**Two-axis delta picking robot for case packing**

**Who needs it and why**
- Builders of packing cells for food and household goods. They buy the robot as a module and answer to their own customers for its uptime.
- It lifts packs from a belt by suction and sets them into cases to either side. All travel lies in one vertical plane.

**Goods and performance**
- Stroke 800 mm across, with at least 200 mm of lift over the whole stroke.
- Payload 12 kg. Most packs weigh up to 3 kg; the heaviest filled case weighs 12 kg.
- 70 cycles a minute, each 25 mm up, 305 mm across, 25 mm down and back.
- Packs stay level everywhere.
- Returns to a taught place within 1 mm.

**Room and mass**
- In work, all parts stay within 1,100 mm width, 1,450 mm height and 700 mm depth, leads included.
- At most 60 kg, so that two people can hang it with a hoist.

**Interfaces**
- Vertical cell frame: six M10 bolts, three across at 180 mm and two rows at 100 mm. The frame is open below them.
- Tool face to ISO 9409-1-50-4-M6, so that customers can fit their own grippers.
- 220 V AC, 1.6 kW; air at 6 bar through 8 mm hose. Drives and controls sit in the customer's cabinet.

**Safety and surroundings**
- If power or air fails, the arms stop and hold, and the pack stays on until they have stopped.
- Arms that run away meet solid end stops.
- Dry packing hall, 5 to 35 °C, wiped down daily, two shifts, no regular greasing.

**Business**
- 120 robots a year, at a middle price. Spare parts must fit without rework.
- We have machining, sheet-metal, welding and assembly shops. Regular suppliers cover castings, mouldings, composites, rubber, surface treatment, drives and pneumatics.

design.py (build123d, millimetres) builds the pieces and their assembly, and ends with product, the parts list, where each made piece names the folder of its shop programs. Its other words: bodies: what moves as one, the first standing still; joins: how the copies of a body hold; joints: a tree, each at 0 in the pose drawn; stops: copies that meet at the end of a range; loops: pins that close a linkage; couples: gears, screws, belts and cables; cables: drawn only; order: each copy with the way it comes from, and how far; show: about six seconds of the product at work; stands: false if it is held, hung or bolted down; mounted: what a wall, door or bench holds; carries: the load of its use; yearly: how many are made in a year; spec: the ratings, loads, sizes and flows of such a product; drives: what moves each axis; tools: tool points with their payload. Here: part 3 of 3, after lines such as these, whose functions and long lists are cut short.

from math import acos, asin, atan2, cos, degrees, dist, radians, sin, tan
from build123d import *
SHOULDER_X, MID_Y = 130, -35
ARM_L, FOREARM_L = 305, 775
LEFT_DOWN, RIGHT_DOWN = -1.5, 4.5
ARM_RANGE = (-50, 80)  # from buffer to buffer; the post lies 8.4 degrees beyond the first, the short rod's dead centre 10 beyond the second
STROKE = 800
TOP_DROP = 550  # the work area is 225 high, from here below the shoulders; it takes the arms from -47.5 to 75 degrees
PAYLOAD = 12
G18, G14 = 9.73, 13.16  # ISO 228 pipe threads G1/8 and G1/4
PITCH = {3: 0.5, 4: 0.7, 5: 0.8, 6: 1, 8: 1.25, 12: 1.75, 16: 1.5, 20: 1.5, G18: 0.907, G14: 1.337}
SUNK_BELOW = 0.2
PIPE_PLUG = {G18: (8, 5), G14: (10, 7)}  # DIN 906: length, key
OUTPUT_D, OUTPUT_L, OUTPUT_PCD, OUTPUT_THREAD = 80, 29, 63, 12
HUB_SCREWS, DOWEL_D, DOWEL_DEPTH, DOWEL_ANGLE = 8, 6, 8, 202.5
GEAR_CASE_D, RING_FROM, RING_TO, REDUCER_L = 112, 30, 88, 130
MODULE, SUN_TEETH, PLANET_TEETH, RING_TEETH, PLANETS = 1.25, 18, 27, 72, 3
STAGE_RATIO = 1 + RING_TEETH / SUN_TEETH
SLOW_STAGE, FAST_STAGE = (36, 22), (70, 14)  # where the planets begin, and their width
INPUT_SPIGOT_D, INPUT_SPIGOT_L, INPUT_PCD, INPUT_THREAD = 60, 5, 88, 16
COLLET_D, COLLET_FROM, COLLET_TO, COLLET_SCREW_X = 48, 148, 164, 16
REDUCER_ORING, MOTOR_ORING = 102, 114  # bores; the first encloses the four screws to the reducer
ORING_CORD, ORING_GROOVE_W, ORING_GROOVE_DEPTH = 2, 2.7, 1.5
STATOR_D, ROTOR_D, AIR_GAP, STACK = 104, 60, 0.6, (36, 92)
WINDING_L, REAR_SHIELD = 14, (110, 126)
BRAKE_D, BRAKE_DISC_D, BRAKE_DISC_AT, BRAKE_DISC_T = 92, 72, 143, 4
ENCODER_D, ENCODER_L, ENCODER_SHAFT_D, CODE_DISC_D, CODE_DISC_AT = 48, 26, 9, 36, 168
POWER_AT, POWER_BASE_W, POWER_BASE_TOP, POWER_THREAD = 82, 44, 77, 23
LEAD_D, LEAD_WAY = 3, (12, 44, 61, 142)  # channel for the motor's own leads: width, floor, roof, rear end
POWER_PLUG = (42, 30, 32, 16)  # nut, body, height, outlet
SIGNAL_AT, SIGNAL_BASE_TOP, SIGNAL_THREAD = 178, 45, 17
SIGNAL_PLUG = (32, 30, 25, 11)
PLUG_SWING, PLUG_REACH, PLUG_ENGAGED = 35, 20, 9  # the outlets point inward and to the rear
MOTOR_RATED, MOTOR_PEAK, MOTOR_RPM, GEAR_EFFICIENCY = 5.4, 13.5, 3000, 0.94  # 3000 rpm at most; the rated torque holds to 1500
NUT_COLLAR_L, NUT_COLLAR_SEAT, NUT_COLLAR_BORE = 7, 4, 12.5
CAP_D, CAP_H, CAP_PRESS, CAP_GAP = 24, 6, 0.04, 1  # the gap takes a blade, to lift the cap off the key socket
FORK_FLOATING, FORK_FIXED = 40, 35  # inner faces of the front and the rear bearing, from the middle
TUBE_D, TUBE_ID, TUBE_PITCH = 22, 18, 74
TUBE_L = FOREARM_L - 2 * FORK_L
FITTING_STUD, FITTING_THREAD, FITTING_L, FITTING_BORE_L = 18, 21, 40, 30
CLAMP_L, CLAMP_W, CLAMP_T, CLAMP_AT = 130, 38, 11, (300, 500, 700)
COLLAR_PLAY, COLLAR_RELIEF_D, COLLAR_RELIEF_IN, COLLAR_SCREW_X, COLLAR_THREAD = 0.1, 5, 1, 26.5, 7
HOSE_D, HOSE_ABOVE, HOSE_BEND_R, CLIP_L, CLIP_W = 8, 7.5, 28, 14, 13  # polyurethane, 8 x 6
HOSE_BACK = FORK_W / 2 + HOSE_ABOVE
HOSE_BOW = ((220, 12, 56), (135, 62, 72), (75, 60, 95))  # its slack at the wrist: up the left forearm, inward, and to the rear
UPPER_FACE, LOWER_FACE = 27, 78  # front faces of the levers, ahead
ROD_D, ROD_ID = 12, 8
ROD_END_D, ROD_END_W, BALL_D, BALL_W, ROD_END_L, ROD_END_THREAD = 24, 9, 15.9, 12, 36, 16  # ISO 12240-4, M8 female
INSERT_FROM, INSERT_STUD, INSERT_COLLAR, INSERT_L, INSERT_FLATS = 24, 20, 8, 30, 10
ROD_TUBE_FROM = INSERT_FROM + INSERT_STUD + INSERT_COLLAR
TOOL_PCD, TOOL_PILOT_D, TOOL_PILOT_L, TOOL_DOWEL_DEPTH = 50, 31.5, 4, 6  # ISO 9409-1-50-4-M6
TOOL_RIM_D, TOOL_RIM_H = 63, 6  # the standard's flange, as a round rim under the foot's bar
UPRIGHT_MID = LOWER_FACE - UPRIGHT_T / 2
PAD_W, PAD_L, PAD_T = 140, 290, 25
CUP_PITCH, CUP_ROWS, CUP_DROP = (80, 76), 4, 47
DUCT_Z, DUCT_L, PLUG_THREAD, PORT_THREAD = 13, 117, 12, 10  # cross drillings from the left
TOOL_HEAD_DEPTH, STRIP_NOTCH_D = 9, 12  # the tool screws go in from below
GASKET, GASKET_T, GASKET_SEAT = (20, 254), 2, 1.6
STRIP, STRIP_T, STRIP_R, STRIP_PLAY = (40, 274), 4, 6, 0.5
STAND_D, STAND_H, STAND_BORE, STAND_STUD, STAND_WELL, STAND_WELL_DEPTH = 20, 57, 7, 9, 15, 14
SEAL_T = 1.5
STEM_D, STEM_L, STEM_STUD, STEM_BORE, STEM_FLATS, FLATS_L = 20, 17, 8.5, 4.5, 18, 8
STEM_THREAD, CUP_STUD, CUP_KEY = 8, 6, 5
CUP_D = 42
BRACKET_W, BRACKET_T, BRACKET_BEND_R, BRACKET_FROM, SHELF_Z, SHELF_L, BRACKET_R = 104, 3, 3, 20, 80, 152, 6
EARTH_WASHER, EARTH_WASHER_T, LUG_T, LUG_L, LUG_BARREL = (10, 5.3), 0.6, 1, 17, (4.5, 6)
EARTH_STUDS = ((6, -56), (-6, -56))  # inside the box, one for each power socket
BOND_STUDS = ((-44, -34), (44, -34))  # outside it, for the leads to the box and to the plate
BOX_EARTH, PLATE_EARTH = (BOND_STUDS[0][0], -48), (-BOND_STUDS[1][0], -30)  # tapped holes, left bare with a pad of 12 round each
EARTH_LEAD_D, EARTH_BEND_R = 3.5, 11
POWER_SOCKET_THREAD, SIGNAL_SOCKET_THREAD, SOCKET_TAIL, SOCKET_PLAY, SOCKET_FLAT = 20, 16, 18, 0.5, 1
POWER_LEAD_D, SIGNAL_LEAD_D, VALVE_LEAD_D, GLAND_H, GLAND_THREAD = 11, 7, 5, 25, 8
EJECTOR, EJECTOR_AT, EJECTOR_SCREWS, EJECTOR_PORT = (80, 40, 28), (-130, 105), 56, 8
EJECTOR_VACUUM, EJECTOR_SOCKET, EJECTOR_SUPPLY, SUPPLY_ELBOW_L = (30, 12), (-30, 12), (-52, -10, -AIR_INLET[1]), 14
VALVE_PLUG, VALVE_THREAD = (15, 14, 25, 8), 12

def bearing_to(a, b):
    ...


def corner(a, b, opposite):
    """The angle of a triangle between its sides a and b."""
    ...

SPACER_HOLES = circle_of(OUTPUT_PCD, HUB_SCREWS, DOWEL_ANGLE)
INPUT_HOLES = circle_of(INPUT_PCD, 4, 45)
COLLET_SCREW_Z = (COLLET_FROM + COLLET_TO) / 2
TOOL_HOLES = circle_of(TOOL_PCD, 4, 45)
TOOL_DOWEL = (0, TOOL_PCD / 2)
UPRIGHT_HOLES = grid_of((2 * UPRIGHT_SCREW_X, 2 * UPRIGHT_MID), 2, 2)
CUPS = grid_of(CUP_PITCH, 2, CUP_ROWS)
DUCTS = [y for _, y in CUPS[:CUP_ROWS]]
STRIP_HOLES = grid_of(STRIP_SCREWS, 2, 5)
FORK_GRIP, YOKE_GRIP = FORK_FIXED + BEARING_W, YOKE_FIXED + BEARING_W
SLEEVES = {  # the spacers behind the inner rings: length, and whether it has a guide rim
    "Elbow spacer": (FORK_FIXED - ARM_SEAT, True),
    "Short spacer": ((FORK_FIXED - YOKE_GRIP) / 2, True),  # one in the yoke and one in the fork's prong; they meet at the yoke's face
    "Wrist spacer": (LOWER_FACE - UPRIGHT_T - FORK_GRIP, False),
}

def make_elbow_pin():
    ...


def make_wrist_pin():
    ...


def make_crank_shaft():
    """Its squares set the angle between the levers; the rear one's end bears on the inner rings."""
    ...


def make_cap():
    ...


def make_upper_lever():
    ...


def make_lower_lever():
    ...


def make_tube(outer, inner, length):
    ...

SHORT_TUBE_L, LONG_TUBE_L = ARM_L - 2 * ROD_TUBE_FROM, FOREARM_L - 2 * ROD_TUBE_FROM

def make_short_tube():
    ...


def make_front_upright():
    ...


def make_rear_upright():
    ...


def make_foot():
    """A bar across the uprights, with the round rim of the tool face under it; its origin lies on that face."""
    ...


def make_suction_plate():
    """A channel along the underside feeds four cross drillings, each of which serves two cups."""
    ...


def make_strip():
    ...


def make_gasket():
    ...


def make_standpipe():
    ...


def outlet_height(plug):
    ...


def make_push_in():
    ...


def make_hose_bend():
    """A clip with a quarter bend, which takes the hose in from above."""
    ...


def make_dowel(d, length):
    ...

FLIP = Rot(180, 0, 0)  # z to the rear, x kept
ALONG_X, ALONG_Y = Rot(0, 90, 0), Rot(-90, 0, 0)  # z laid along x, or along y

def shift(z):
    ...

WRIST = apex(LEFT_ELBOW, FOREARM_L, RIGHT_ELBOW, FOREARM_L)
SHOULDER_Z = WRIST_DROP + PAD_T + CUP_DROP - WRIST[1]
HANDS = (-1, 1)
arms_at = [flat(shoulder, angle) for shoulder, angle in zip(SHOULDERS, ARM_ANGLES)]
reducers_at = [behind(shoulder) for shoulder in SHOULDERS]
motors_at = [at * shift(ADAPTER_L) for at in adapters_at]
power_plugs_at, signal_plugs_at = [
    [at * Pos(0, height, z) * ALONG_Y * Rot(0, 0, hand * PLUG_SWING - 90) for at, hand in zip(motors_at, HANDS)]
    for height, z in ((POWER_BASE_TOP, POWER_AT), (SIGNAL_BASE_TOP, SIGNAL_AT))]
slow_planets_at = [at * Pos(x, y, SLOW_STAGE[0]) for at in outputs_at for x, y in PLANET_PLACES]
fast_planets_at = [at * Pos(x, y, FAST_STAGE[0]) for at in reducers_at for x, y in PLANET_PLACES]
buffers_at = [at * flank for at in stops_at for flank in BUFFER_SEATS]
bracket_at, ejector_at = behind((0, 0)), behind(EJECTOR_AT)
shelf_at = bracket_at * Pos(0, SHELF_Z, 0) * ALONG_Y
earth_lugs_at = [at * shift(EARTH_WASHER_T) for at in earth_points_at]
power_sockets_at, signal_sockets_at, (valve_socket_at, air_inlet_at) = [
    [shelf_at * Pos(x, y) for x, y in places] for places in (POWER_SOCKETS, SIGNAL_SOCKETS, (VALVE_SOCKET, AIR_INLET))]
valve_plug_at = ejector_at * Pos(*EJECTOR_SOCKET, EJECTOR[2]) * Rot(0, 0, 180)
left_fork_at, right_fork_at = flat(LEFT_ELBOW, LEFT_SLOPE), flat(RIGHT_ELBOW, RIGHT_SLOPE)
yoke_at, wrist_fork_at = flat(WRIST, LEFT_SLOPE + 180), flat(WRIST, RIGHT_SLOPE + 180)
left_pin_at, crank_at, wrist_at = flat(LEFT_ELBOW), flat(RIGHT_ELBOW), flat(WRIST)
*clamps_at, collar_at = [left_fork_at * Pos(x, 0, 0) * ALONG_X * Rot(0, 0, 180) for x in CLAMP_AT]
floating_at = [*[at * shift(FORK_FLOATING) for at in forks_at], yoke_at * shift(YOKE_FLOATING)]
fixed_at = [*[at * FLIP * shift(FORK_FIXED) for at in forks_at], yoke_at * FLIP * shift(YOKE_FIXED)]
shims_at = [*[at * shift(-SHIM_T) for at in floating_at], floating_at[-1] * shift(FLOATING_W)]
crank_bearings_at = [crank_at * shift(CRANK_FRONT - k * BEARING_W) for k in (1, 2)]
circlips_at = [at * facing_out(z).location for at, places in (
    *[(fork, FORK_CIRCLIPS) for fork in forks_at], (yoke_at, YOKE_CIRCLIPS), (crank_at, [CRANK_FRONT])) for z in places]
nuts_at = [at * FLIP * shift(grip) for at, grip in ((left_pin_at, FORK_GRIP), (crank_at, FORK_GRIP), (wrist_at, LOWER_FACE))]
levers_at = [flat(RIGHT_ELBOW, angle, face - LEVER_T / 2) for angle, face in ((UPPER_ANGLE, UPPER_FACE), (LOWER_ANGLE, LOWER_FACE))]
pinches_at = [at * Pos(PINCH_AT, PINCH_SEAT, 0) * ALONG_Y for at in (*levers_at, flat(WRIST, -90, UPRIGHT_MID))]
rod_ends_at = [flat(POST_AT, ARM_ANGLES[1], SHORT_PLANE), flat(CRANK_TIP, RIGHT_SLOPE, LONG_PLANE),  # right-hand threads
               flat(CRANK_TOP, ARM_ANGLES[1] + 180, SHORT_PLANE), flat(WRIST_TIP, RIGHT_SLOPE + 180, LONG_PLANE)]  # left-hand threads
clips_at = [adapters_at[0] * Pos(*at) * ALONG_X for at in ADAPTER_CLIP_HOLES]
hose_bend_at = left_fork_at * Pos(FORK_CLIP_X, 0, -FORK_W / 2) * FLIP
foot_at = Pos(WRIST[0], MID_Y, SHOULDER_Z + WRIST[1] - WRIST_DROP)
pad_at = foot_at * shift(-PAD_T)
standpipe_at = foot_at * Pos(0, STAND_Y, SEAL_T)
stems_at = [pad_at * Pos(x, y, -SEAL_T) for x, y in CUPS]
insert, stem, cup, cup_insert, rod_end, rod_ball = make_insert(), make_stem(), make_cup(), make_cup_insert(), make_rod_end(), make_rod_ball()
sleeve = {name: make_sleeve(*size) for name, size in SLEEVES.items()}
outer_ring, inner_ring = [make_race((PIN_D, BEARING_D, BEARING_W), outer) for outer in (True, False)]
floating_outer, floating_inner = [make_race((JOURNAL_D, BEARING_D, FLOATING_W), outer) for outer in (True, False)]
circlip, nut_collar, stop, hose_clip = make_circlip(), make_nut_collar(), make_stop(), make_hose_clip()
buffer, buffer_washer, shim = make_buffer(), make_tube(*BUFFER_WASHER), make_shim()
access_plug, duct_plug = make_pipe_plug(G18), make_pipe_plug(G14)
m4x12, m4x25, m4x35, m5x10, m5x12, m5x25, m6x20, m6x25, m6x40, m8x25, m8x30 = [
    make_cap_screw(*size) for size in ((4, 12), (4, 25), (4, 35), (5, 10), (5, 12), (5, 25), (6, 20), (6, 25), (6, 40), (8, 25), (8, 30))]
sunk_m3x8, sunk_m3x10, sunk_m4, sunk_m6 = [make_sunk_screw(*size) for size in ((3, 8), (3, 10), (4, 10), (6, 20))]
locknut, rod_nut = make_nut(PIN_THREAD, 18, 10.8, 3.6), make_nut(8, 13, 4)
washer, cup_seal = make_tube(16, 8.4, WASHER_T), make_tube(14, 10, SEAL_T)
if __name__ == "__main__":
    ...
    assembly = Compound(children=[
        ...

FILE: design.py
        *[collar_at * Pos(side * COLLAR_SCREW_X, CLAMP_W / 2 - COLLAR_PLAY - SUNK_BELOW, 0) * ALONG_Y * sunk_m3x10 for side in HANDS],  # Collar screw
        *[at * hose_clip for at in clips_at],  # Hose clip
        hose_bend_at * make_hose_bend(),  # Hose bend-1
        *[at * shift(HOSE_ABOVE - HOSE_D / 2 - SUNK_BELOW) * sunk_m3x8 for at in (*clips_at, hose_bend_at)],  # Clip screw

        *[at * outer_ring for at in fixed_at],  # Pivot bearing outer ring
        *[at * inner_ring for at in fixed_at],  # Pivot bearing inner ring
        *[at * floating_outer for at in floating_at],  # Floating bearing outer ring
        *[at * floating_inner for at in floating_at],  # Floating bearing inner ring
        *[at * outer_ring for at in crank_bearings_at],  # Crank bearing outer ring
        *[at * inner_ring for at in crank_bearings_at],  # Crank bearing inner ring

        *[at * circlip for at in circlips_at],  # Circlip
        *[at * shim for at in shims_at],  # Bearing shim
        left_pin_at * make_elbow_pin(),  # Elbow pin-1
        crank_at * make_crank_shaft(),  # Crank shaft-1
        wrist_at * make_wrist_pin(),  # Wrist pin-1
        wrist_at * shift(LOWER_FACE + CAP_GAP) * make_cap(),  # Wrist cap-1
        *[at * shift(-FORK_FIXED) * sleeve["Elbow spacer"] for at in (left_pin_at, crank_at)],  # Elbow spacer
        *[wrist_at * at * sleeve["Short spacer"] for at in (shift(-FORK_FIXED), FLIP * shift(YOKE_GRIP))],  # Short spacer
        wrist_at * FLIP * shift(FORK_GRIP) * sleeve["Wrist spacer"],  # Wrist spacer-1
        *[at * nut_collar for at in nuts_at],  # Nut collar
        *[at * shift(NUT_COLLAR_L) * locknut for at in nuts_at],  # Pin locknut

        levers_at[0] * make_upper_lever(),  # Upper crank lever-1
        levers_at[1] * make_lower_lever(),  # Lower crank lever-1
        *[at * m6x25 for at in pinches_at[:2]],  # Lever screw
        *[at * rod_end for at in rod_ends_at[:2]],  # Rod end RH
        *[at * rod_end for at in rod_ends_at[2:]],  # Rod end LH
        *[at * rod_ball for at in rod_ends_at[:2]],  # Rod end ball RH
        *[at * rod_ball for at in rod_ends_at[2:]],  # Rod end ball LH
        *[at * ALONG_X * shift(ROD_END_L) * rod_nut for at in rod_ends_at[:2]],  # Rod nut RH
        *[at * ALONG_X * shift(ROD_END_L) * rod_nut for at in rod_ends_at[2:]],  # Rod nut LH
        *[at * ALONG_X * shift(INSERT_FROM + INSERT_STUD) * insert for at in rod_ends_at[:2]],  # Rod insert RH
        *[at * ALONG_X * shift(INSERT_FROM + INSERT_STUD) * insert for at in rod_ends_at[2:]],  # Rod insert LH
        rod_ends_at[0] * ALONG_X * shift(ROD_TUBE_FROM) * make_short_tube(),  # Short rod tube-1
        rod_ends_at[1] * ALONG_X * shift(ROD_TUBE_FROM) * make_tube(ROD_D, ROD_ID, LONG_TUBE_L),  # Long rod tube-1
        *[at * shift(BALL_W / 2) * m8x25 for at in rod_ends_at],  # Rod screw
        *[at * FLIP * shift(BALL_W / 2) * washer for at in rod_ends_at],  # Washer

        wrist_at * shift(UPRIGHT_MID) * make_front_upright(),  # Front upright-1
        wrist_at * shift(-UPRIGHT_MID) * make_rear_upright(),  # Rear upright-1
        pinches_at[2] * m5x25,  # Pinch screw-1
        foot_at * make_foot(),  # Wrist foot-1
        *[foot_at * Pos(x, y, TOOL_RIM_H + SUNK_BELOW) * FLIP * sunk_m6 for x, y in UPRIGHT_HOLES],  # Upright screw
        foot_at * Pos(*TOOL_DOWEL, -TOOL_DOWEL_DEPTH) * make_dowel(DOWEL_D, 14),  # Tool dowel-1
        *[pad_at * Pos(x, y, TOOL_HEAD_DEPTH) * FLIP * m6x25 for x, y in TOOL_HOLES],  # Tool screw
        pad_at * make_suction_plate(),  # Suction plate-1
        pad_at * make_strip(),  # Channel cover-1
        pad_at * shift(STRIP_T + (GASKET_SEAT - GASKET_T) / 2) * make_gasket(),  # Channel gasket-1
        *[pad_at * Pos(x, y, SUNK_BELOW) * FLIP * sunk_m4 for x, y in STRIP_HOLES],  # Cover screw
        *[pad_at * Pos(-PAD_W / 2, y, DUCT_Z) * Rot(0, -90, 0) * duct_plug for y in DUCTS],  # Channel plug
        standpipe_at * make_standpipe(),  # Standpipe-1
        standpipe_at * FLIP * make_tube(18, 13.3, SEAL_T),  # Standpipe seal-1
        standpipe_at * shift(STAND_H - STAND_WELL_DEPTH) * make_push_in(),  # Hose fitting-1
        *[at * stem for at in stems_at],  # Cup stem
        *[at * cup_seal for at in stems_at],  # Stem seal
        *[at * shift(-STEM_L) * cup for at in stems_at],  # Suction cup
        *[at * shift(-STEM_L) * cup_insert for at in stems_at],  # Cup insert
    ])


# ======== The product

def copies(name, *numbers):
    return [f"{name}-{n}" for n in numbers]


def run(name, count, group=0):
    """The copies of one of several equal groups, such as the eight screws of the second hub."""
    return copies(name, *range(group * count + 1, (group + 1) * count + 1))


def point(place, x=0, y=0, z=0):
    return list((place * Pos(x, y, z)).position)


def way(place, x=0, y=0, z=1):
    return list(Vector(point(place, x, y, z)) - place.position)


def made(folder, material, finish, **more):
    return {"folder": folder, "material": material, "finish": finish, **more}


def bought(name, finish, grams, material="steel", **more):
    return {"bought": name, "finish": finish, "grams": grams, "material": material, **more}


def thread(male, d, place, start, end, pitch=None):
    return {"male": male, "d": d, "pitch": pitch or PITCH[d], "from": point(place, z=start), "to": point(place, z=end)}


def put(names, direction, travel):
    return {"put": [names] if isinstance(names, str) else names, "from": list(direction), "travel": travel}


def opposite(direction):
    return [-v for v in direction]


HERE = Location()
FRONT, BACK, ABOVE, BELOW = (0, -1, 0), (0, 1, 0), (0, 0, 1), (0, 0, -1)
SIDES = ("left", "right")
ALUMINIUM, STAINLESS, PIN_STEEL = "aluminium 6061-T6", "stainless steel 303", "stainless steel 420"
PALE, BLACK, RED = "#c4c5be anodised", "#1d1d1b anodised", "#d8453c anodised"
BLACK_PAINT, STEEL = "#1d1d1b paint", "stainless steel"
REDUCER = "planetary reducer, frame 110 with flange output, two stages, 25:1, 3 arcmin"
MOTOR = "AC servo motor, frame 130, 220 V 850 W, with thermal protector, 24 V brake and multi-turn absolute encoder"
CRANK_BEARING_NAME = "angular contact ball bearing 7002 B 2RS, 15 x 32 x 9, one of a matched pair DB with light preload"
CUP = f"bellows suction cup {CUP_D}, food-grade silicone, moulded on a plain G1/8 insert with thread sealant"
ROD_END = "rod end ISO 12240-4 M8 female, PTFE-lined, stainless, {}-hand"

reducer_parts = {
    "Reducer nose": bought(REDUCER, "chrome", 1100),
    "Reducer ring gear": bought(REDUCER, "#3c3a35 paint", 1350),
    "Reducer input cover": bought(REDUCER, "#3c3a35 paint", 550, "aluminium", threads=[
        thread(False, 8, Pos(x, y, REDUCER_L), 0, -INPUT_THREAD) for x, y in INPUT_HOLES]),
    "Reducer lip seal": bought(REDUCER, "black rubber", 25, "rubber NBR"),
    "Output bearing cup": bought(REDUCER, "steel", 310),
    "Output bearing cone": bought(REDUCER, "steel", 180),
    "Reducer output": bought(REDUCER, "steel", 1250, threads=[
        thread(False, 6, Pos(x, y, -OUTPUT_L), 0, OUTPUT_THREAD) for x, y in SPACER_HOLES]),
    "Slow planet": bought(REDUCER, "steel", 110),
    "Reducer middle carrier": bought(REDUCER, "steel", 300),
    "Fast planet": bought(REDUCER, "steel", 70),
    "Reducer input": bought(REDUCER, "steel", 350, threads=[
        thread(False, 6, Pos(COLLET_SCREW_X, 0, COLLET_SCREW_Z) * ALONG_Y, -1, -17)]),
    "Input bearing outer ring": bought(REDUCER, "steel", 75),
    "Input bearing inner ring": bought(REDUCER, "steel", 40),
}
motor_parts = {
    "Motor flange": bought(MOTOR, BLACK_PAINT, 600, "aluminium"),
    "Motor frame": bought(MOTOR, BLACK_PAINT, 800, "aluminium", threads=[
        thread(True, POWER_THREAD, Pos(0, POWER_BASE_TOP, POWER_AT) * ALONG_Y, 0, PLUG_ENGAGED, 1)]),
    "Motor rear shield": bought(MOTOR, BLACK_PAINT, 550, "aluminium"),
    "Motor stator": bought(MOTOR, "copper", 2400),
    "Motor rotor": bought(MOTOR, "steel", 1500),
    "Motor front bearing outer ring": bought(MOTOR, "steel", 70),
    "Motor front bearing inner ring": bought(MOTOR, "steel", 35),
    "Motor rear bearing outer ring": bought(MOTOR, "steel", 45),
    "Motor rear bearing inner ring": bought(MOTOR, "steel", 20),
    "Brake": bought(MOTOR, "zinc steel", 850),
    "Brake disc": bought(MOTOR, "blackened steel", 60),
    "Encoder": bought(MOTOR, "green plastic", 60, "PBT-GF30"),
    "Encoder disc": bought(MOTOR, "chrome", 10),
    "Encoder cover": bought(MOTOR, BLACK_PAINT, 130, "aluminium", threads=[
        thread(True, SIGNAL_THREAD, Pos(0, SIGNAL_BASE_TOP, SIGNAL_AT) * ALONG_Y, 0, PLUG_ENGAGED, 1)]),
    "Power contacts": bought(MOTOR, "black plastic", 6, "PA6-GF30"),
    "Encoder contacts": bought(MOTOR, "black plastic", 3, "PA6-GF30"),
}
PER_DRIVE = {"Output bearing cup": 2, "Output bearing cone": 2, "Slow planet": PLANETS, "Fast planet": PLANETS}


def unit(parts, k):
    return [copy for name in parts for copy in run(name, PER_DRIVE.get(name, 1), k)]


pieces = {
    "Base plate": made("base_plate", ALUMINIUM, PALE),
    "Anchor post": made("anchor_post", PIN_STEEL, STEEL),
    "Arm stop": made("arm_stop", ALUMINIUM, PALE),
    "Stop buffer": made("stop_buffer", "TPU", "#c9a45a plastic"),
    "Connector bracket": made("connector_bracket", "stainless steel 304", STEEL),
    "Connector box": made("connector_box", ALUMINIUM, PALE),
    "Box gasket": made("box_gasket", "silicone", "white rubber"),
    "Motor adapter": made("motor_adapter", ALUMINIUM, "#585a55 anodised"),
    "Hub spacer": made("hub_spacer", ALUMINIUM, "aluminium"),
    "Left upper arm": made("left_arm", ALUMINIUM, BLACK),
    "Right upper arm": made("right_arm", ALUMINIUM, BLACK),
    "Fork": made("fork", ALUMINIUM, BLACK),
    "Wrist yoke": made("wrist_yoke", ALUMINIUM, BLACK),
    "Tube fitting": made("tube_fitting", ALUMINIUM, "aluminium", threads=[thread(True, 12, HERE, 0, -FITTING_STUD)]),
    "Cross clamp": made("cross_clamp", "acetal (POM)", "#e2736b plastic"),
    "Yoke collar": made("yoke_collar", "acetal (POM)", "#e2736b plastic"),
    "Elbow pin": made("elbow_pin", PIN_STEEL, STEEL),
    "Crank shaft": made("crank_shaft", PIN_STEEL, "blackened steel"),
    "Wrist pin": made("wrist_pin", PIN_STEEL, STEEL),
    "Wrist cap": made("wrist_cap", ALUMINIUM, "#1c8a63 anodised"),
    **{name: made(name.lower().replace(" ", "_"), STAINLESS, STEEL) for name in (*SLEEVES, "Nut collar")},
    "Bearing shim": made("bearing_shim", "stainless steel 304", STEEL),
    "Upper crank lever": made("upper_lever", ALUMINIUM, BLACK),
    "Lower crank lever": made("lower_lever", ALUMINIUM, BLACK),
    "Rod insert RH": made("rod_insert_rh", STAINLESS, STEEL),
    "Rod insert LH": made("rod_insert_lh", STAINLESS, STEEL),
    "Short rod tube": made("short_rod_tube", "stainless steel 304", STEEL),
    "Front upright": made("front_upright", ALUMINIUM, BLACK),
    "Rear upright": made("rear_upright", ALUMINIUM, BLACK),
    "Wrist foot": made("wrist_foot", ALUMINIUM, BLACK),
    "Suction plate": made("suction_plate", ALUMINIUM, "#b4b0a2 anodised"),
    "Channel cover": made("channel_cover", ALUMINIUM, "aluminium"),
    "Channel gasket": made("channel_gasket", "silicone", "white rubber"),
    "Standpipe": made("standpipe", ALUMINIUM, "aluminium", threads=[thread(True, G14, HERE, 0, -STAND_STUD)]),
    "Cup stem": made("cup_stem", ALUMINIUM, RED, threads=[thread(True, G18, HERE, 0, STEM_STUD)]),

    **reducer_parts,
    **motor_parts,
    "Forearm tube": bought(f"carbon fibre tube {TUBE_D} x {TUBE_ID}, {TUBE_L} long", BLACK_PAINT, 117, "carbon fibre"),
    "Long rod tube": bought(f"pultruded carbon fibre tube {ROD_D} x {ROD_ID}, 130 GPa, {LONG_TUBE_L} long", "#333331 paint", 65, "carbon fibre"),  # buckles at 1750 N
    "Pivot bearing outer ring": {"bought": "BEARING 6002"},
    "Pivot bearing inner ring": {"bought": "BEARING 6002"},
    "Floating bearing outer ring": {"bought": "BEARING 6804"},
    "Floating bearing inner ring": {"bought": "BEARING 6804"},
    "Crank bearing outer ring": bought(CRANK_BEARING_NAME, "steel", 20),
    "Crank bearing inner ring": bought(CRANK_BEARING_NAME, "steel", 10),
    "Circlip": bought("circlip DIN 472 32 x 1.2", STEEL, 2, "stainless spring steel 301", flexible=True),
    **{f"Rod end {hand}": bought(ROD_END.format(word), "chrome", 38, "stainless steel", threads=[
        thread(False, 8, ALONG_X, ROD_END_L, ROD_END_L - ROD_END_THREAD)]) for hand, word in (("RH", "right"), ("LH", "left"))},
    **{f"Rod end ball {hand}": bought(ROD_END.format(word), "chrome", 10, "stainless steel") for hand, word in (("RH", "right"), ("LH", "left"))},
    "Rod nut RH": {"bought": "ISO4035 M8", "finish": STEEL},
    "Rod nut LH": bought("thin nut DIN 439 M8, left-hand", STEEL, 3, "stainless steel", threads=[thread(False, 8, HERE, 0, 4)]),
    "Suction cup": bought(CUP, "#d8352c rubber", 6, "silicone"),
    "Cup insert": bought(CUP, "aluminium", 3, "aluminium", threads=[thread(True, G18, HERE, 0, CUP_STUD)]),
    "Stem seal": bought("sealing washer G1/8", "#d8352c plastic", 0.2, "PA6"),
    "Standpipe seal": bought("sealing washer G1/4", "white plastic", 0.2, "PA6"),
    "Hose fitting": bought("push-in fitting G1/8 for 8 mm hose, with hexagon socket", "nickel", 14, "brass", threads=[
        thread(True, G18, HERE, 0, -7)]),  # drawn without its sealing ring and key socket
    "Channel plug": bought("pipe plug DIN 906 R1/4, with sealant", "brass", 8, "brass", threads=[thread(True, G14, HERE, 0, -PIPE_PLUG[G14][0])]),
    "Access plug": bought("pipe plug DIN 906 R1/8, with sealant", "blackened steel", 4, threads=[thread(True, G18, HERE, 0, -PIPE_PLUG[G18][0])]),
    "Hose clip": bought("screw-on clip for 8 mm hose", "black plastic", 1, "PA6"),
    "Hose bend": bought("screw-on 90 degree bend support for 8 mm hose", "black plastic", 4, "PA6"),
    "Reducer O-ring": {"bought": f"ORING {REDUCER_ORING}x{ORING_CORD}", "material": "rubber NBR"},
    "Motor O-ring": {"bought": f"ORING {MOTOR_ORING}x{ORING_CORD}", "material": "rubber NBR"},
    "Ejector": bought("compact vacuum ejector 24 V 3 W, 60 l/min, with normally open suction valve, non-return valve, normally shut "
                      "blow-off valve and vacuum switch on the cups' side", "dark grey plastic", 190, "PA6-GF30", threads=[
                          thread(True, VALVE_THREAD, Pos(*EJECTOR_SOCKET, EJECTOR[2]), 0, PLUG_ENGAGED, 1)]),
    "Earth washer": bought("serrated lock washer DIN 6798 A 5.3", STEEL, 0.3, "stainless steel"),  # drawn without its teeth
    "Earth lug": bought("earth ring terminal DIN 46234 5-2.5, tinned", "nickel", 1, "copper"),
    "Air inlet": bought("bulkhead push-in union for 8 mm hose, M16 x 1.5", "nickel", 25, "brass", threads=[
        thread(True, SIGNAL_SOCKET_THREAD, HERE, 0, -SOCKET_TAIL)]),
    **{name: bought(f"sealed panel socket {kind}", "nickel", grams, "brass", threads=[thread(True, d, HERE, 0, -SOCKET_TAIL)])
       for name, kind, grams, d in (
           ("Power socket", "M23, 8 poles, 630 V 28 A, key A", 60, POWER_SOCKET_THREAD),
           ("Power socket B", "M23, 8 poles, 630 V 28 A, key B", 60, POWER_SOCKET_THREAD),
           ("Signal socket", "M17, 8 poles, shielded, 30 V 2 A, key A", 30, SIGNAL_SOCKET_THREAD),
           ("Signal socket B", "M17, 8 poles, shielded, 30 V 2 A, key B", 30, SIGNAL_SOCKET_THREAD),
           ("Valve socket", "M12, 5 poles, keyed, 30 V 4 A", 25, SIGNAL_SOCKET_THREAD))},
    **{name: bought(f"sealed cable gland M{d} x 1.5 with strain relief, for a lead of {lead_d} mm", "nickel", grams, "brass",
                    threads=[thread(True, d, HERE, 0, -GLAND_THREAD)])
       for name, d, lead_d, grams in (("Power gland", POWER_SOCKET_THREAD, POWER_LEAD_D, 32),
                                      ("Signal gland", SIGNAL_SOCKET_THREAD, SIGNAL_LEAD_D, 20),
                                      ("Valve gland", SIGNAL_SOCKET_THREAD, VALVE_LEAD_D, 20))},
    "Valve plug": bought("keyed angled plug M12, 5 poles, 30 V 4 A", "black plastic", 12, "PA6-GF30", threads=[
        thread(False, VALVE_THREAD, HERE, 0, PLUG_ENGAGED + 1, 1)]),
    "Power plug": bought("keyed angled plug M23, 8 poles, 630 V 28 A", BLACK_PAINT, 110, "zinc", threads=[
        thread(False, POWER_THREAD, HERE, 0, PLUG_ENGAGED + 1, 1)]),
    "Encoder plug": bought("keyed angled plug M17, 8 poles, shielded", BLACK_PAINT, 60, "zinc", threads=[
        thread(False, SIGNAL_THREAD, HERE, 0, PLUG_ENGAGED + 1, 1)]),

    # Screws go in with medium threadlocker, but for the earth screws, the earth bond screws and those in acetal.
    **{name: {"bought": size, "finish": "zinc steel"} for name, size in {  # class 10.9: their friction carries the drive's torque
        "Hub screw": "ISO4762 M6x40", "Reducer screw": "ISO4762 M5x25", "Collet screw": "ISO4762 M6x20"}.items()},
    **{name: {"bought": size, "finish": STEEL} for name, size in {
        "Post screw": "ISO4762 M6x20", "Adapter screw": "ISO4762 M8x25", "Motor screw": "ISO4762 M8x25", "Rod screw": "ISO4762 M8x25",
        "Stop screw": "ISO4762 M8x30", "Lever screw": "ISO4762 M6x25", "Pinch screw": "ISO4762 M5x25", "Box screw": "ISO4762 M4x12",
        "Tool screw": "ISO4762 M6x25", "Bracket screw": "ISO4762 M5x10", "Earth screw": "ISO4762 M5x12", "Earth nut": "ISO4032 M5",
        "Earth bond screw": "ISO4762 M5x10", "Ejector screw": "ISO4762 M4x35", "Clamp screw": "ISO4762 M4x25", "Collar screw": "ISO10642 M3x10",
        "Upright screw": "ISO10642 M6x20", "Cover screw": "ISO10642 M4x10", "Clip screw": "ISO10642 M3x8",
        "Hub dowel": "ISO2338 6x28", "Tool dowel": "ISO2338 6x14", "Stop dowel": "ISO2338 10x30",
        "Buffer screw": "ISO4762 M4x12", "Buffer washer": "ISO7089 M4", "Washer": "ISO7089 M8", "Pin locknut": "ISO7040 M12",
        "Power socket nut": "ISO4035 M20x1.5", "Socket nut": "ISO4035 M16x1.5"}.items()},
}

FIXED, FLOATING, CRANK = [(f"{kind} bearing outer ring", f"{kind} bearing inner ring") for kind in ("Pivot", "Floating", "Crank")]
EYES = ["Fork-1", "Fork-2", "Fork-3", "Wrist yoke-1"]  # each has the fixed and the floating bearing of its number
CIRCLIPS = {**{fork: run("Circlip", 3, k) for k, fork in enumerate(EYES[:3])}, EYES[3]: copies("Circlip", 10, 11, 12, 13),
            "Right upper arm-1": ["Circlip-14"]}


def drive_bodies(k):
    side, n = SIDES[k], k + 1
    return {
        f"{side} rotor": [f"{name}-{n}" for name in (
            "Motor rotor", "Motor front bearing inner ring", "Motor rear bearing inner ring", "Brake disc", "Encoder disc",
            "Reducer input", "Input bearing inner ring", "Collet screw")],
        f"{side} middle carrier": [f"Reducer middle carrier-{n}"],
        **{f"{side} {stage.lower()} planet {j + 1}": [copy] for stage in ("Slow", "Fast") for j, copy in enumerate(run(f"{stage} planet", PLANETS, k))},
    }


def hub_parts(k):
    return [*copies("Reducer output", k + 1), *run("Output bearing cone", 2, k), *copies("Hub spacer", k + 1),
            *copies("Hub dowel", k + 1), *run("Hub screw", HUB_SCREWS, k)]


def rod_parts(n):
    return [f"{name} {hand}-{n}" for name in ("Rod end", "Rod nut", "Rod insert") for hand in ("RH", "LH")]


def eye_parts(n):
    return [EYES[n - 1], *CIRCLIPS[EYES[n - 1]], f"Bearing shim-{n}", f"{FIXED[0]}-{n}", f"{FLOATING[0]}-{n}"]


def inner_rings(*numbers):
    return [*copies(FIXED[1], *numbers), *copies(FLOATING[1], *numbers)]


bodies = {
    "base": ["Base plate-1"],
    "left arm": [*hub_parts(0), "Left upper arm-1", "Elbow pin-1", *inner_rings(1), "Elbow spacer-1", "Nut collar-1", "Pin locknut-1"],
    "right arm": [*hub_parts(1), "Right upper arm-1", *run(CRANK[0], 2), *CIRCLIPS["Right upper arm-1"]],
    "left forearm": [*eye_parts(1), *eye_parts(4), *run("Tube fitting", 4), *run("Forearm tube", 2), *run("Cross clamp", 2), *run("Clamp screw", 2),
                     "Bearing shim-5", "Yoke collar-1", *run("Collar screw", 2), "Hose bend-1", "Clip screw-3"],
    "right forearm": [*eye_parts(2), *eye_parts(3), *run("Tube fitting", 4, 1), *run("Forearm tube", 2, 1)],
    "bell crank": ["Crank shaft-1", "Upper crank lever-1", "Lower crank lever-1", *run("Lever screw", 2), *inner_rings(2),
                   *run(CRANK[1], 2), "Elbow spacer-2", "Nut collar-2", "Pin locknut-2",
                   "Rod end ball RH-2", "Rod end ball LH-1", *copies("Rod screw", 2, 3), *copies("Washer", 2, 3)],
    "short rod": ["Short rod tube-1", *rod_parts(1)],
    "long rod": ["Long rod tube-1", *rod_parts(2)],
    "wrist": ["Wrist foot-1", "Front upright-1", "Rear upright-1", *run("Upright screw", 4), "Pinch screw-1", "Wrist pin-1", "Wrist cap-1",
              *inner_rings(3, 4), *run("Short spacer", 2), "Wrist spacer-1", "Nut collar-3", "Pin locknut-3",
              "Rod end ball LH-2", "Rod screw-4", "Washer-4", "Tool dowel-1", *run("Tool screw", 4), "Suction plate-1", "Channel cover-1",
              "Channel gasket-1", *run("Cover screw", len(STRIP_HOLES)), *run("Channel plug", CUP_ROWS), "Standpipe-1", "Standpipe seal-1",
              "Hose fitting-1", *[copy for name in ("Cup stem", "Stem seal", "Suction cup", "Cup insert") for copy in run(name, len(CUPS))]],
    **drive_bodies(0),
    **drive_bodies(1),
}

joins = [
    *[[f"{outer}-{k + 1}", eye, "press"] for outer in (FIXED[0], FLOATING[0]) for k, eye in enumerate(EYES)],
    *[[outer, "Right upper arm-1", "press"] for outer in run(CRANK[0], 2)],
    *[[clip, eye, "snap"] for eye, clips in CIRCLIPS.items() for clip in clips],
    *[[f"Tube fitting-{k + 1}", f"Forearm tube-{k // 4 * 2 + k % 2 + 1}", "glue"] for k in range(8)],
    *[[f"Rod insert {hand}-{n}", tube, "glue"] for hand in ("RH", "LH") for n, tube in ((1, "Short rod tube-1"), (2, "Long rod tube-1"))],
    *[[clamp, tube, "clamp"] for clamp in run("Cross clamp", 2) for tube in run("Forearm tube", 2)],
    *[[f"Reducer input-{n}", f"Motor rotor-{n}", "clamp"] for n in (1, 2)],
    *[[dowel, f"Arm stop-{k + 1}", "press"] for k in (0, 1) for dowel in run("Stop dowel", 2, k)],
    ["Upper crank lever-1", "Crank shaft-1", "clamp"], ["Lower crank lever-1", "Crank shaft-1", "clamp"], ["Front upright-1", "Wrist pin-1", "clamp"],
    ["Tool dowel-1", "Suction plate-1", "press"], ["Wrist cap-1", "Wrist pin-1", "press"],
]


def hinge(name, on, moves, place, axis=BACK, **more):
    return {"name": name, "type": "hinge", "on": on, "moves": moves, "at": point(place), "axis": list(axis), **more}


def drive_joints(k):
    """A positive angle lowers the arm."""
    # The controller brakes to a stand 2 degrees short of each buffer. It also keeps the sum of both angles above -45 degrees,
    # beyond which the elbows fold shut and the forearms come near the plate, and below 140, so that the wrist's fork and yoke
    # stay apart while the buffers give
    side, axis, down = SIDES[k], (FRONT, BACK)[k], (LEFT_DOWN, RIGHT_DOWN)[k]
    return [
        hinge(f"{side} shoulder", "base", f"{side} arm", reducers_at[k], axis, range=[limit - down for limit in ARM_RANGE]),
        hinge(f"{side} middle carrier", "base", f"{side} middle carrier", reducers_at[k] * shift(FAST_STAGE[0]), axis),
        hinge(f"{side} rotor", "base", f"{side} rotor", motors_at[k], axis),
        *[hinge(f"{side} {stage} planet {j + 1}", f"{side} {carrier}", f"{side} {stage} planet {j + 1}", places[k * PLANETS + j], axis)
          for stage, carrier, places in (("slow", "arm", slow_planets_at), ("fast", "middle carrier", fast_planets_at)) for j in range(PLANETS)],
    ]


def drive_couples(k):
    side, n = SIDES[k], k + 1
    stages = (("Slow", "shoulder", "middle carrier", "Reducer middle carrier"), ("Fast", "middle carrier", "rotor", "Reducer input"))
    return [couple for stage, carrier, sun, sun_piece in stages for couple in (
        {"follows": f"{side} {sun}", "drive": f"{side} {carrier}", "ratio": STAGE_RATIO, "unit": True,
         "between": [f"{sun_piece}-{n}", run(f"{stage} planet", PLANETS, k)[0]]},
        *[{"follows": f"{side} {stage.lower()} planet {j + 1}", "drive": f"{side} {carrier}", "ratio": -RING_TEETH / PLANET_TEETH, "unit": True,
           "between": [copy, f"Reducer ring gear-{n}"]} for j, copy in enumerate(run(f"{stage} planet", PLANETS, k))])]


joints = [
    *drive_joints(0),
    *drive_joints(1),
    hinge("left elbow", "left arm", "left forearm", left_pin_at),
    hinge("bell crank", "right arm", "bell crank", crank_at),
    hinge("right elbow", "bell crank", "right forearm", crank_at),
    hinge("wrist", "right forearm", "wrist", wrist_at),
    hinge("short rod", "base", "short rod", rod_ends_at[0]),
    hinge("long rod", "bell crank", "long rod", rod_ends_at[1]),
]
loops = [{"between": pair, "at": point(place), "axis": list(BACK)} for pair, place in (
    (["left forearm", "wrist"], wrist_at), (["short rod", "bell crank"], rod_ends_at[2]), (["long rod", "wrist"], rod_ends_at[3]))]

stops = [{"joint": f"{side} shoulder", "at": limit - down, "between": [f"Hub spacer-{k + 1}", buffer]}
         for k, (side, down, hand) in enumerate(zip(SIDES, (LEFT_DOWN, RIGHT_DOWN), HANDS))
         for limit, buffer in zip(ARM_RANGE, run("Stop buffer", 2, k)[::hand])]

RATIO = STAGE_RATIO ** 2
drives = [{"joint": f"{side} shoulder", "by": [f"Motor stator-{k + 1}", f"Motor rotor-{k + 1}"], "brake": True,
           "rated": round(MOTOR_RATED * RATIO * GEAR_EFFICIENCY), "peak": round(MOTOR_PEAK * RATIO * GEAR_EFFICIENCY),
           "speed": MOTOR_RPM * 6 / RATIO} for k, side in enumerate(SIDES)]


def laid(corners, radius, body="base"):
    """A fixed run: straight from corner to corner, and round each corner in an arc."""
    corners = [Vector(corner) for corner in corners]
    legs = [(b - a).normalized() for a, b in zip(corners, corners[1:])]
    route = [(corners[0], legs[0])]
    for at, before, after in zip(corners[1:], legs, legs[1:]):
        half = radians(before.get_angle(after) / 2)
        route += [(at - before * radius * tan(half), before),
                  (at + (after - before).normalized() * radius * (1 / cos(half) - 1), (before + after).normalized()),
                  (at + after * radius * tan(half), after)]
    return [[body, list(at), list(heading)] for at, heading in (*route, (corners[-1], legs[-1]))]


def from_plug(plug_at, plug, straight):
    return [point(plug_at, PLUG_REACH + run, 0, outlet_height(plug)) for run in (0, straight)]


def to_socket(socket_at, below):
    """Up through the gland, from so far below the shelf."""
    return [point(socket_at, z=-below), point(socket_at, z=-SOCKET_TAIL)]


def motor_cables(k):
    """Power and encoder leads, from the motor's plugs down between the motors and up into the connector box"""
    leads = ((POWER_LEAD_D, "orange rubber", power_plugs_at[k], POWER_PLUG, power_sockets_at[k], 95, 205, 120),
             (SIGNAL_LEAD_D, "green rubber", signal_plugs_at[k], SIGNAL_PLUG, signal_sockets_at[k], 40, 315, 135))
    return [{"d": d, "finish": finish, "through": laid(
        [*from_plug(plug_at, plug, straight), point(socket_at, 0, -back, -below), *to_socket(socket_at, below)], 3.5 * d)}
        for d, finish, plug_at, plug, socket_at, straight, back, below in leads]


def inner_leads(k):
    """From the motor's sockets to its winding, brake and encoder"""
    at, run_y = motors_at[k], LEAD_WAY[2] - 4
    inward, rearward = way(at, 0, -1, 0), way(at)
    routes = [[(point(at, x, POWER_BASE_TOP, POWER_AT), inward), (point(at, x, run_y, POWER_AT + 10), rearward), (point(at, x, y, z), inward)]
              for x, y, z in ((2, STATOR_D / 2 - 5, STACK[1] + WINDING_L - 3), (-2, BRAKE_D / 2, REAR_SHIELD[1] + 10))]
    routes.append([(point(at, 0, y, SIGNAL_AT), inward) for y in (SIGNAL_BASE_TOP, ENCODER_D / 2)])
    return [{"d": LEAD_D, "finish": "black rubber", "through": [["base", *stop] for stop in route]} for route in routes]


valve_lead = {"d": VALVE_LEAD_D, "finish": "black rubber", "through": laid([  # down beside the connector box
    *from_plug(valve_plug_at, VALVE_PLUG, 20), point(valve_socket_at, 38, 0, -95), *to_socket(valve_socket_at, 95)], 18)}

supply_port = point(ejector_at * Pos(*EJECTOR_SUPPLY), y=-SUPPLY_ELBOW_L)
supply_hose = {"d": HOSE_D, "finish": "blue plastic", "through": laid([  # one U from the inlet to the ejector
    *to_socket(air_inlet_at, 60)[::-1], (*supply_port[:2], SHOULDER_Z + SHELF_Z - 60), supply_port], 30)}


def from_lug(k, *runs):
    return [point(earth_lugs_at[k], 0, -LUG_L - run, (LUG_BARREL[0] - LUG_T) / 2) for run in runs]


def earth_route(k):
    """Inside the box, from a stud to the earth contact of its power socket."""
    x = EARTH_STUDS[k][0]
    return [*from_lug(k, 0, 9), point(shelf_at, x, -104, -33), *to_socket(power_sockets_at[k] * Pos(HANDS[k] * 7.5, 0), 33)]


box_bond = [*from_lug(2, 0, EARTH_BEND_R + 0.5), *from_lug(4, BOND_STUDS[0][1] - BOX_EARTH[1] + EARTH_BEND_R + 0.5, 0)]
plate_bond = [*from_lug(3, 0, EARTH_BEND_R + 0.5), list(Vector(from_lug(3, EARTH_BEND_R + 0.5)[0]) + Vector(BELOW) * 60), *from_lug(5, 8, 0)]
earth_leads = [{"d": EARTH_LEAD_D, "finish": "#7fb71e plastic", "through": laid(route, EARTH_BEND_R)}  # green and yellow, 2.5 mm2
               for route in (earth_route(0), earth_route(1), box_bond, plate_bond)]

# The hose is fixed as far as the second clip on the left adapter. From there 380 mm hang free to the bend on the elbow's fork:
# its ends stand 250 to 335 apart and it bends at R50 or more. Below the second cross clamp 335 mm hang free in a bow behind the
# yoke, so that the hose never pulls on the standpipe's push-in fitting.
vacuum_port_at = ejector_at * Pos(*EJECTOR_VACUUM, EJECTOR[2] + EJECTOR_PORT)
vacuum_hose = {"d": HOSE_D, "finish": "clear", "through": [
    *laid([point(vacuum_port_at), point(vacuum_port_at, z=25), point(clips_at[0], 35, 0, HOSE_ABOVE),
           *[point(at, -40, 0, HOSE_ABOVE) for at in clips_at], point(clips_at[1], CLIP_L / 2, 0, HOSE_ABOVE)], HOSE_BEND_R),
    ["base", point(reducers_at[0], 90, -12, 70)],
    ["base", point(reducers_at[0], 140, -12, 55)],
    ["left arm", point(arms_at[0], 225, 15, -175)],
    ["left arm", point(arms_at[0], 275, 20, -160)],
    *laid([point(hose_bend_at, -CLIP_L / 2 - HOSE_BEND_R, 0, HOSE_ABOVE + z) for z in (HOSE_BEND_R + 5, 0)]
          + [point(hose_bend_at, CLIP_L / 2, 0, HOSE_ABOVE)], HOSE_BEND_R, "left forearm"),
    *[["left forearm", point(left_fork_at, x, 0, -HOSE_BACK), way(left_fork_at, 1, 0, 0)] for x in (*CLAMP_AT[:2], CLAMP_AT[1] + CLAMP_T / 2)],
    *[["left forearm", point(yoke_at, up, -inward, -back)] for up, inward, back in HOSE_BOW],
    ["wrist", point(standpipe_at, z=STAND_H + 4), list(BELOW)]]}

# Supply, all from the cabinet (isolator, 16 A breaker, type B RCD, filter), through the sockets of the connector box, no two alike:
#   motor rail: two servo drives on 220 V AC, each 6.9 A rated and 17 A peak
#     left motor: drive 1, Power socket-1, 4 x 1.5 mm2 with earth; right motor: drive 2, Power socket B-1, the same
#   earth: each motor by its own lead; the bracket from Power socket-1 to Earth lug-1 and from Power socket B-1 to Earth lug-2, so
#     that either drive's lead alone earths it; the box from Earth lug-3 to Earth lug-5, the plate from Earth lug-4 to Earth lug-6.
#     Each lug has a screw of its own, and a serrated washer on bare metal
#   24 V DC, 5 A, fused and buffered: each brake (0.6 A) from its drive's brake relay, on the 2 x 0.75 mm2 pair of its power lead
#     ejector valves (0.13 A) from two PLC outputs, vacuum switch to a PLC input: Valve socket-1, 5 x 0.34 mm2, to Valve plug-1
#   5 V DC, 0.2 A, and 3.6 V back-up: each encoder from its drive, Signal socket-1 and Signal socket B-1, three shielded pairs
#   air, 6 bar: Air inlet-1 to the ejector; its vacuum runs along the left forearm to the standpipe. Without 24 V it goes on
#     sucking, and without air its non-return valve keeps the vacuum; only the blow-off output lets a load go
#   grip: no valve lies between the vacuum switch and the cups. The lift begins at -80 kPa, and -70 counts as falling vacuum; with
#     one cup open the switch reads about -15. A port that the goods don't cover is plugged
#   emergency stop, doors, falling vacuum and loss of mains: stop category 1. The drives ramp down along the path, no harder than
#     in the cycle (on their DC links if the mains fails); then the safety relay shuts the brakes and opens both safe-torque-off
#     inputs. A drive that trips shorts its motor through its dynamic brake
cables = [
    *motor_cables(0),
    *motor_cables(1),
    *inner_leads(0),
    *inner_leads(1),
    valve_lead,
    supply_hose,
    *earth_leads,
    vacuum_hose,
]


def drive_steps(k):
    n = k + 1
    return [
        put(unit(reducer_parts, k), BACK, 80),
        put(run("Reducer screw", 8, k), BACK, 160),
        put(f"Collet screw-{n}", ABOVE, 40),
        {"group": f"adapter {n}", "steps": [{"put": [f"Motor adapter-{n}"]}, put(f"Reducer O-ring-{n}", FRONT, 10)]},
        put(f"@adapter {n}", BACK, 60),
        put(run("Adapter screw", 4, k), BACK, 70),
        put(f"Motor O-ring-{n}", BACK, 10),
        put(unit(motor_parts, k), BACK, 80),
        put(run("Motor screw", 4, k), BACK, 190),
        put(f"Access plug-{n}", ABOVE, 20),
        put([f"Power plug-{n}", f"Encoder plug-{n}"], ABOVE, 20),
    ]


def stop_group(k):
    buffers = [put(f"{name}-{n + 1}", way(buffers_at[n]), 30) for n in (2 * k, 2 * k + 1) for name in ("Stop buffer", "Buffer washer", "Buffer screw")]
    return {"group": f"{SIDES[k]} stop", "steps": [{"put": [f"Arm stop-{k + 1}"]}, put(run("Stop dowel", 2, k), BACK, 25), *buffers]}


def bearing(kind, n):
    return [f"{ring}-{n}" for ring in kind]


def eye_steps(n, place, k):
    """A fork or the yoke on the bench, its bearings pressed in by their outer rings; k counts the forearm ends."""
    front, rear, outer = CIRCLIPS[EYES[n - 1]][:3]
    return [{"put": [EYES[n - 1]]}, put(front, FRONT, 20), put(rear, BACK, 20), put(f"Bearing shim-{n}", FRONT, 20),
            put(bearing(FLOATING, n), FRONT, 15), put(bearing(FIXED, n), BACK, 20),
            put(outer, BACK, 10), put(run("Tube fitting", 2, k), way(place, 1, 0, 0), 30)]


def into_prong(name, place, inward):
    """Through the fork's open end, and then sideways into a prong's bore."""
    return {"put": [name], "path": [[10 * v for v in inward], way(place, -60, 0, 0)]}


def rod_group(n, tube, name):
    along = way(rod_ends_at[n - 1], 1, 0, 0)
    ends = [step for hand, out in (("RH", opposite(along)), ("LH", along)) for step in (
        put(f"Rod insert {hand}-{n}", out, 40), put(f"Rod nut {hand}-{n}", out, 25), put([f"Rod end {hand}-{n}", f"Rod end ball {hand}-{n}"], out, 20))]
    return {"group": name, "steps": [{"put": [tube]}, *ends]}


down_left, down_right = way(left_fork_at, 1, 0, 0), way(right_fork_at, 1, 0, 0)
clamp_side = way(collar_at, 0, 1, 0)
order = [
    {"put": ["Base plate-1"]},
    put("Anchor post-1", BACK, 90), put(run("Post screw", 4), BACK, 30),
    {"group": "connector box", "steps": [
        {"put": ["Connector box-1"]}, put([*run("Power gland", 2), *run("Signal gland", 2), "Valve gland-1"], BELOW, 15), put("Box gasket-1", ABOVE, 10)]},
    {"group": "bracket", "steps": [
        {"put": ["Connector bracket-1"]}, put(run("Earth screw", 4), ABOVE, 20),
        *[put(run(name, 4), BELOW, 15) for name in ("Earth washer", "Earth lug", "Earth nut")],
        put(["Power socket-1", "Power socket B-1", "Signal socket-1", "Signal socket B-1", "Valve socket-1", "Air inlet-1"], ABOVE, 30),
        put([*run("Power socket nut", 2), *run("Socket nut", 4)], BELOW, 25)]},
    put("@bracket", BACK, 20), put(run("Bracket screw", 4), BACK, 20), put("@connector box", BELOW, 25), put(run("Box screw", 4), ABOVE, 20),
    put("Earth washer-5", BELOW, 15), put("Earth lug-5", BELOW, 15), put("Earth bond screw-1", BELOW, 15),
    put("Earth washer-6", BACK, 15), put("Earth lug-6", BACK, 15), put("Earth bond screw-2", BACK, 15),
    put("Ejector-1", BACK, 20), put(run("Ejector screw", 2), BACK, 50), put("Valve plug-1", BACK, 15),
    *drive_steps(0),
    *drive_steps(1),
    put(run("Hose clip", 2), (-1, 0, 0), 10), put(run("Clip screw", 2), (-1, 0, 0), 20),

    put(run("Hub spacer", 2), FRONT, 20), put(run("Hub dowel", 2), FRONT, 35),
    stop_group(0), stop_group(1),
    put("@left stop", FRONT, 20), put("@right stop", FRONT, 20), put(run("Stop screw", 2), FRONT, 45),
    {"group": "right arm", "steps": [
        {"put": ["Right upper arm-1"]}, put(bearing(CRANK, 2), FRONT, 30), put(bearing(CRANK, 1), FRONT, 20), put("Circlip-14", FRONT, 10)]},
    put("Left upper arm-1", FRONT, 30), put("@right arm", FRONT, 30), put(run("Hub screw", 2 * HUB_SCREWS), FRONT, 50),

    {"group": "yoke", "steps": [
        *eye_steps(4, yoke_at, 1), put("Bearing shim-5", FRONT, 10), put("Circlip-13", FRONT, 10),
        put("Yoke collar-1", opposite(down_left), 70), put(run("Collar screw", 2), clamp_side, 15)]},
    {"group": "left forearm", "steps": [
        *eye_steps(1, left_fork_at, 0), put("Hose bend-1", BACK, 10), put("Clip screw-3", BACK, 20),
        put(run("Forearm tube", 2), down_left, 50), put("Cross clamp-1", down_left, 410), put("Cross clamp-2", down_left, 210),
        put("@yoke", down_left, 50), put(run("Clamp screw", 2), clamp_side, 35), into_prong("Elbow spacer-1", left_fork_at, FRONT),
        put("Short spacer-2", BACK, 15)]},
    {"group": "wrist fork", "steps": eye_steps(3, wrist_fork_at, 3)},
    {"group": "right forearm", "steps": [
        *eye_steps(2, right_fork_at, 2), put(run("Forearm tube", 2, 1), down_right, 50), put("@wrist fork", down_right, 50),
        into_prong("Elbow spacer-2", right_fork_at, FRONT), into_prong("Upper crank lever-1", right_fork_at, BACK),
        into_prong("Short spacer-1", wrist_fork_at, FRONT)]},

    put("@left forearm", way(arms_at[0], 1, 0, 0), 70),
    put("Elbow pin-1", FRONT, 130), put("Nut collar-1", BACK, 30), put("Pin locknut-1", BACK, 30),
    put("@right forearm", way(arms_at[1], 1, 0, 0), 70),
    put("Crank shaft-1", FRONT, 130), put("Nut collar-2", BACK, 30), put("Pin locknut-2", BACK, 30), put("Lever screw-1", way(pinches_at[0]), 40),
    put("Lower crank lever-1", FRONT, 20), put("Lever screw-2", way(pinches_at[1]), 40),

    put("Wrist pin-1", FRONT, 160), put("Wrist spacer-1", BACK, 60), put("Rear upright-1", BACK, 40), put("Front upright-1", FRONT, 25),
    put("Wrist foot-1", BELOW, 10), put(run("Upright screw", 4), BELOW, 30),
    put("Nut collar-3", BACK, 30), put("Pin locknut-3", BACK, 20), put("Pinch screw-1", way(pinches_at[2]), 40), put("Wrist cap-1", FRONT, 10),

    {"group": "gripper", "steps": [
        {"put": ["Suction plate-1"]}, put(run("Channel plug", CUP_ROWS), (-1, 0, 0), 15),
        put("Channel gasket-1", BELOW, 10), put("Channel cover-1", BELOW, 10), put(run("Cover screw", len(STRIP_HOLES)), BELOW, 20),
        put(run("Stem seal", len(CUPS)), BELOW, 10), put(run("Cup stem", len(CUPS)), BELOW, 15),
        *[put([f"Suction cup-{k + 1}", f"Cup insert-{k + 1}"], BELOW, 15) for k in range(len(CUPS))],
        put("Tool dowel-1", ABOVE, 15), put("Standpipe seal-1", ABOVE, 10), put("Standpipe-1", ABOVE, 15), put("Hose fitting-1", ABOVE, 30)]},
    put("@gripper", BELOW, 20), put(run("Tool screw", 4), BELOW, 40),

    rod_group(1, "Short rod tube-1", "short rod"), rod_group(2, "Long rod tube-1", "long rod"),
    put(run("Washer", 4), FRONT, 10), put("@short rod", FRONT, 30), put("@long rod", FRONT, 30), put(run("Rod screw", 4), FRONT, 35),
]


def reach(x, drop):
    angles = {}
    for side, hand, down in zip(SIDES, HANDS, (LEFT_DOWN, RIGHT_DOWN)):
        wrist = (hand * x - SHOULDER_X, drop)
        angles[f"{side} shoulder"] = round(bearing_to((0, 0), wrist) - corner(ARM_L, dist((0, 0), wrist), FOREARM_L) - down, 1)
    return angles


def pick_and_place(x):
    """Lift from the belt in the middle, set down at one end of the stroke, and come back for the next."""
    belt, over_belt, over_end = (WRIST[0], -WRIST[1]), (WRIST[0], TOP_DROP), (x, TOP_DROP)
    moves = ((over_belt, 0.4), (over_end, 0.7), ((x, belt[1]), 0.4), (over_end, 0.4), (over_belt, 0.7), (belt, 0.4))
    return [{"move": reach(*goal), "seconds": seconds} for goal, seconds in moves]


show = [*pick_and_place(-STROKE / 2), *pick_and_place(STROKE / 2)]

product = {
    "name": "Two-axis delta picking robot, 800 mm, 12 kg",
    "yearly": 120,
    "pieces": pieces,
    "bodies": bodies,
    "joins": joins,
    "joints": joints,
    "stops": stops,
    "loops": loops,
    "couples": [*drive_couples(0), *drive_couples(1)],
    "drives": drives,
    "tools": [{"on": "Suction plate-1", "at": point(pad_at, z=-CUP_DROP), "payload_kg": PAYLOAD}],
    "carries": [{"on": ["Suction plate-1"], "newtons": round(PAYLOAD * 9.81)}],
    "cables": cables,
    "order": order,
    "show": show,
    "stands": False,
    "mounted": ["Base plate-1"],
    "spec": {
        "grams": 45000,
        "volts": 220,
        "watts": 1600,
        "loads": [{"on": "Suction plate-1", "newtons": round(2 * PAYLOAD * 9.81), "way": list(BELOW)},  # lifting the payload at 1 g
                  {"on": "Suction plate-1", "newtons": round(PAYLOAD * 9.81), "way": [1, 0, 0]}],
        "flows": [{"of": "air", "bar": 0.85, "in": point(stems_at[0], z=-STEM_L), "out": point(standpipe_at, z=STAND_H), "bore": 4}],
        "mates": [["Wrist foot-1", f"PCD {TOOL_PCD}"]],
    },
}
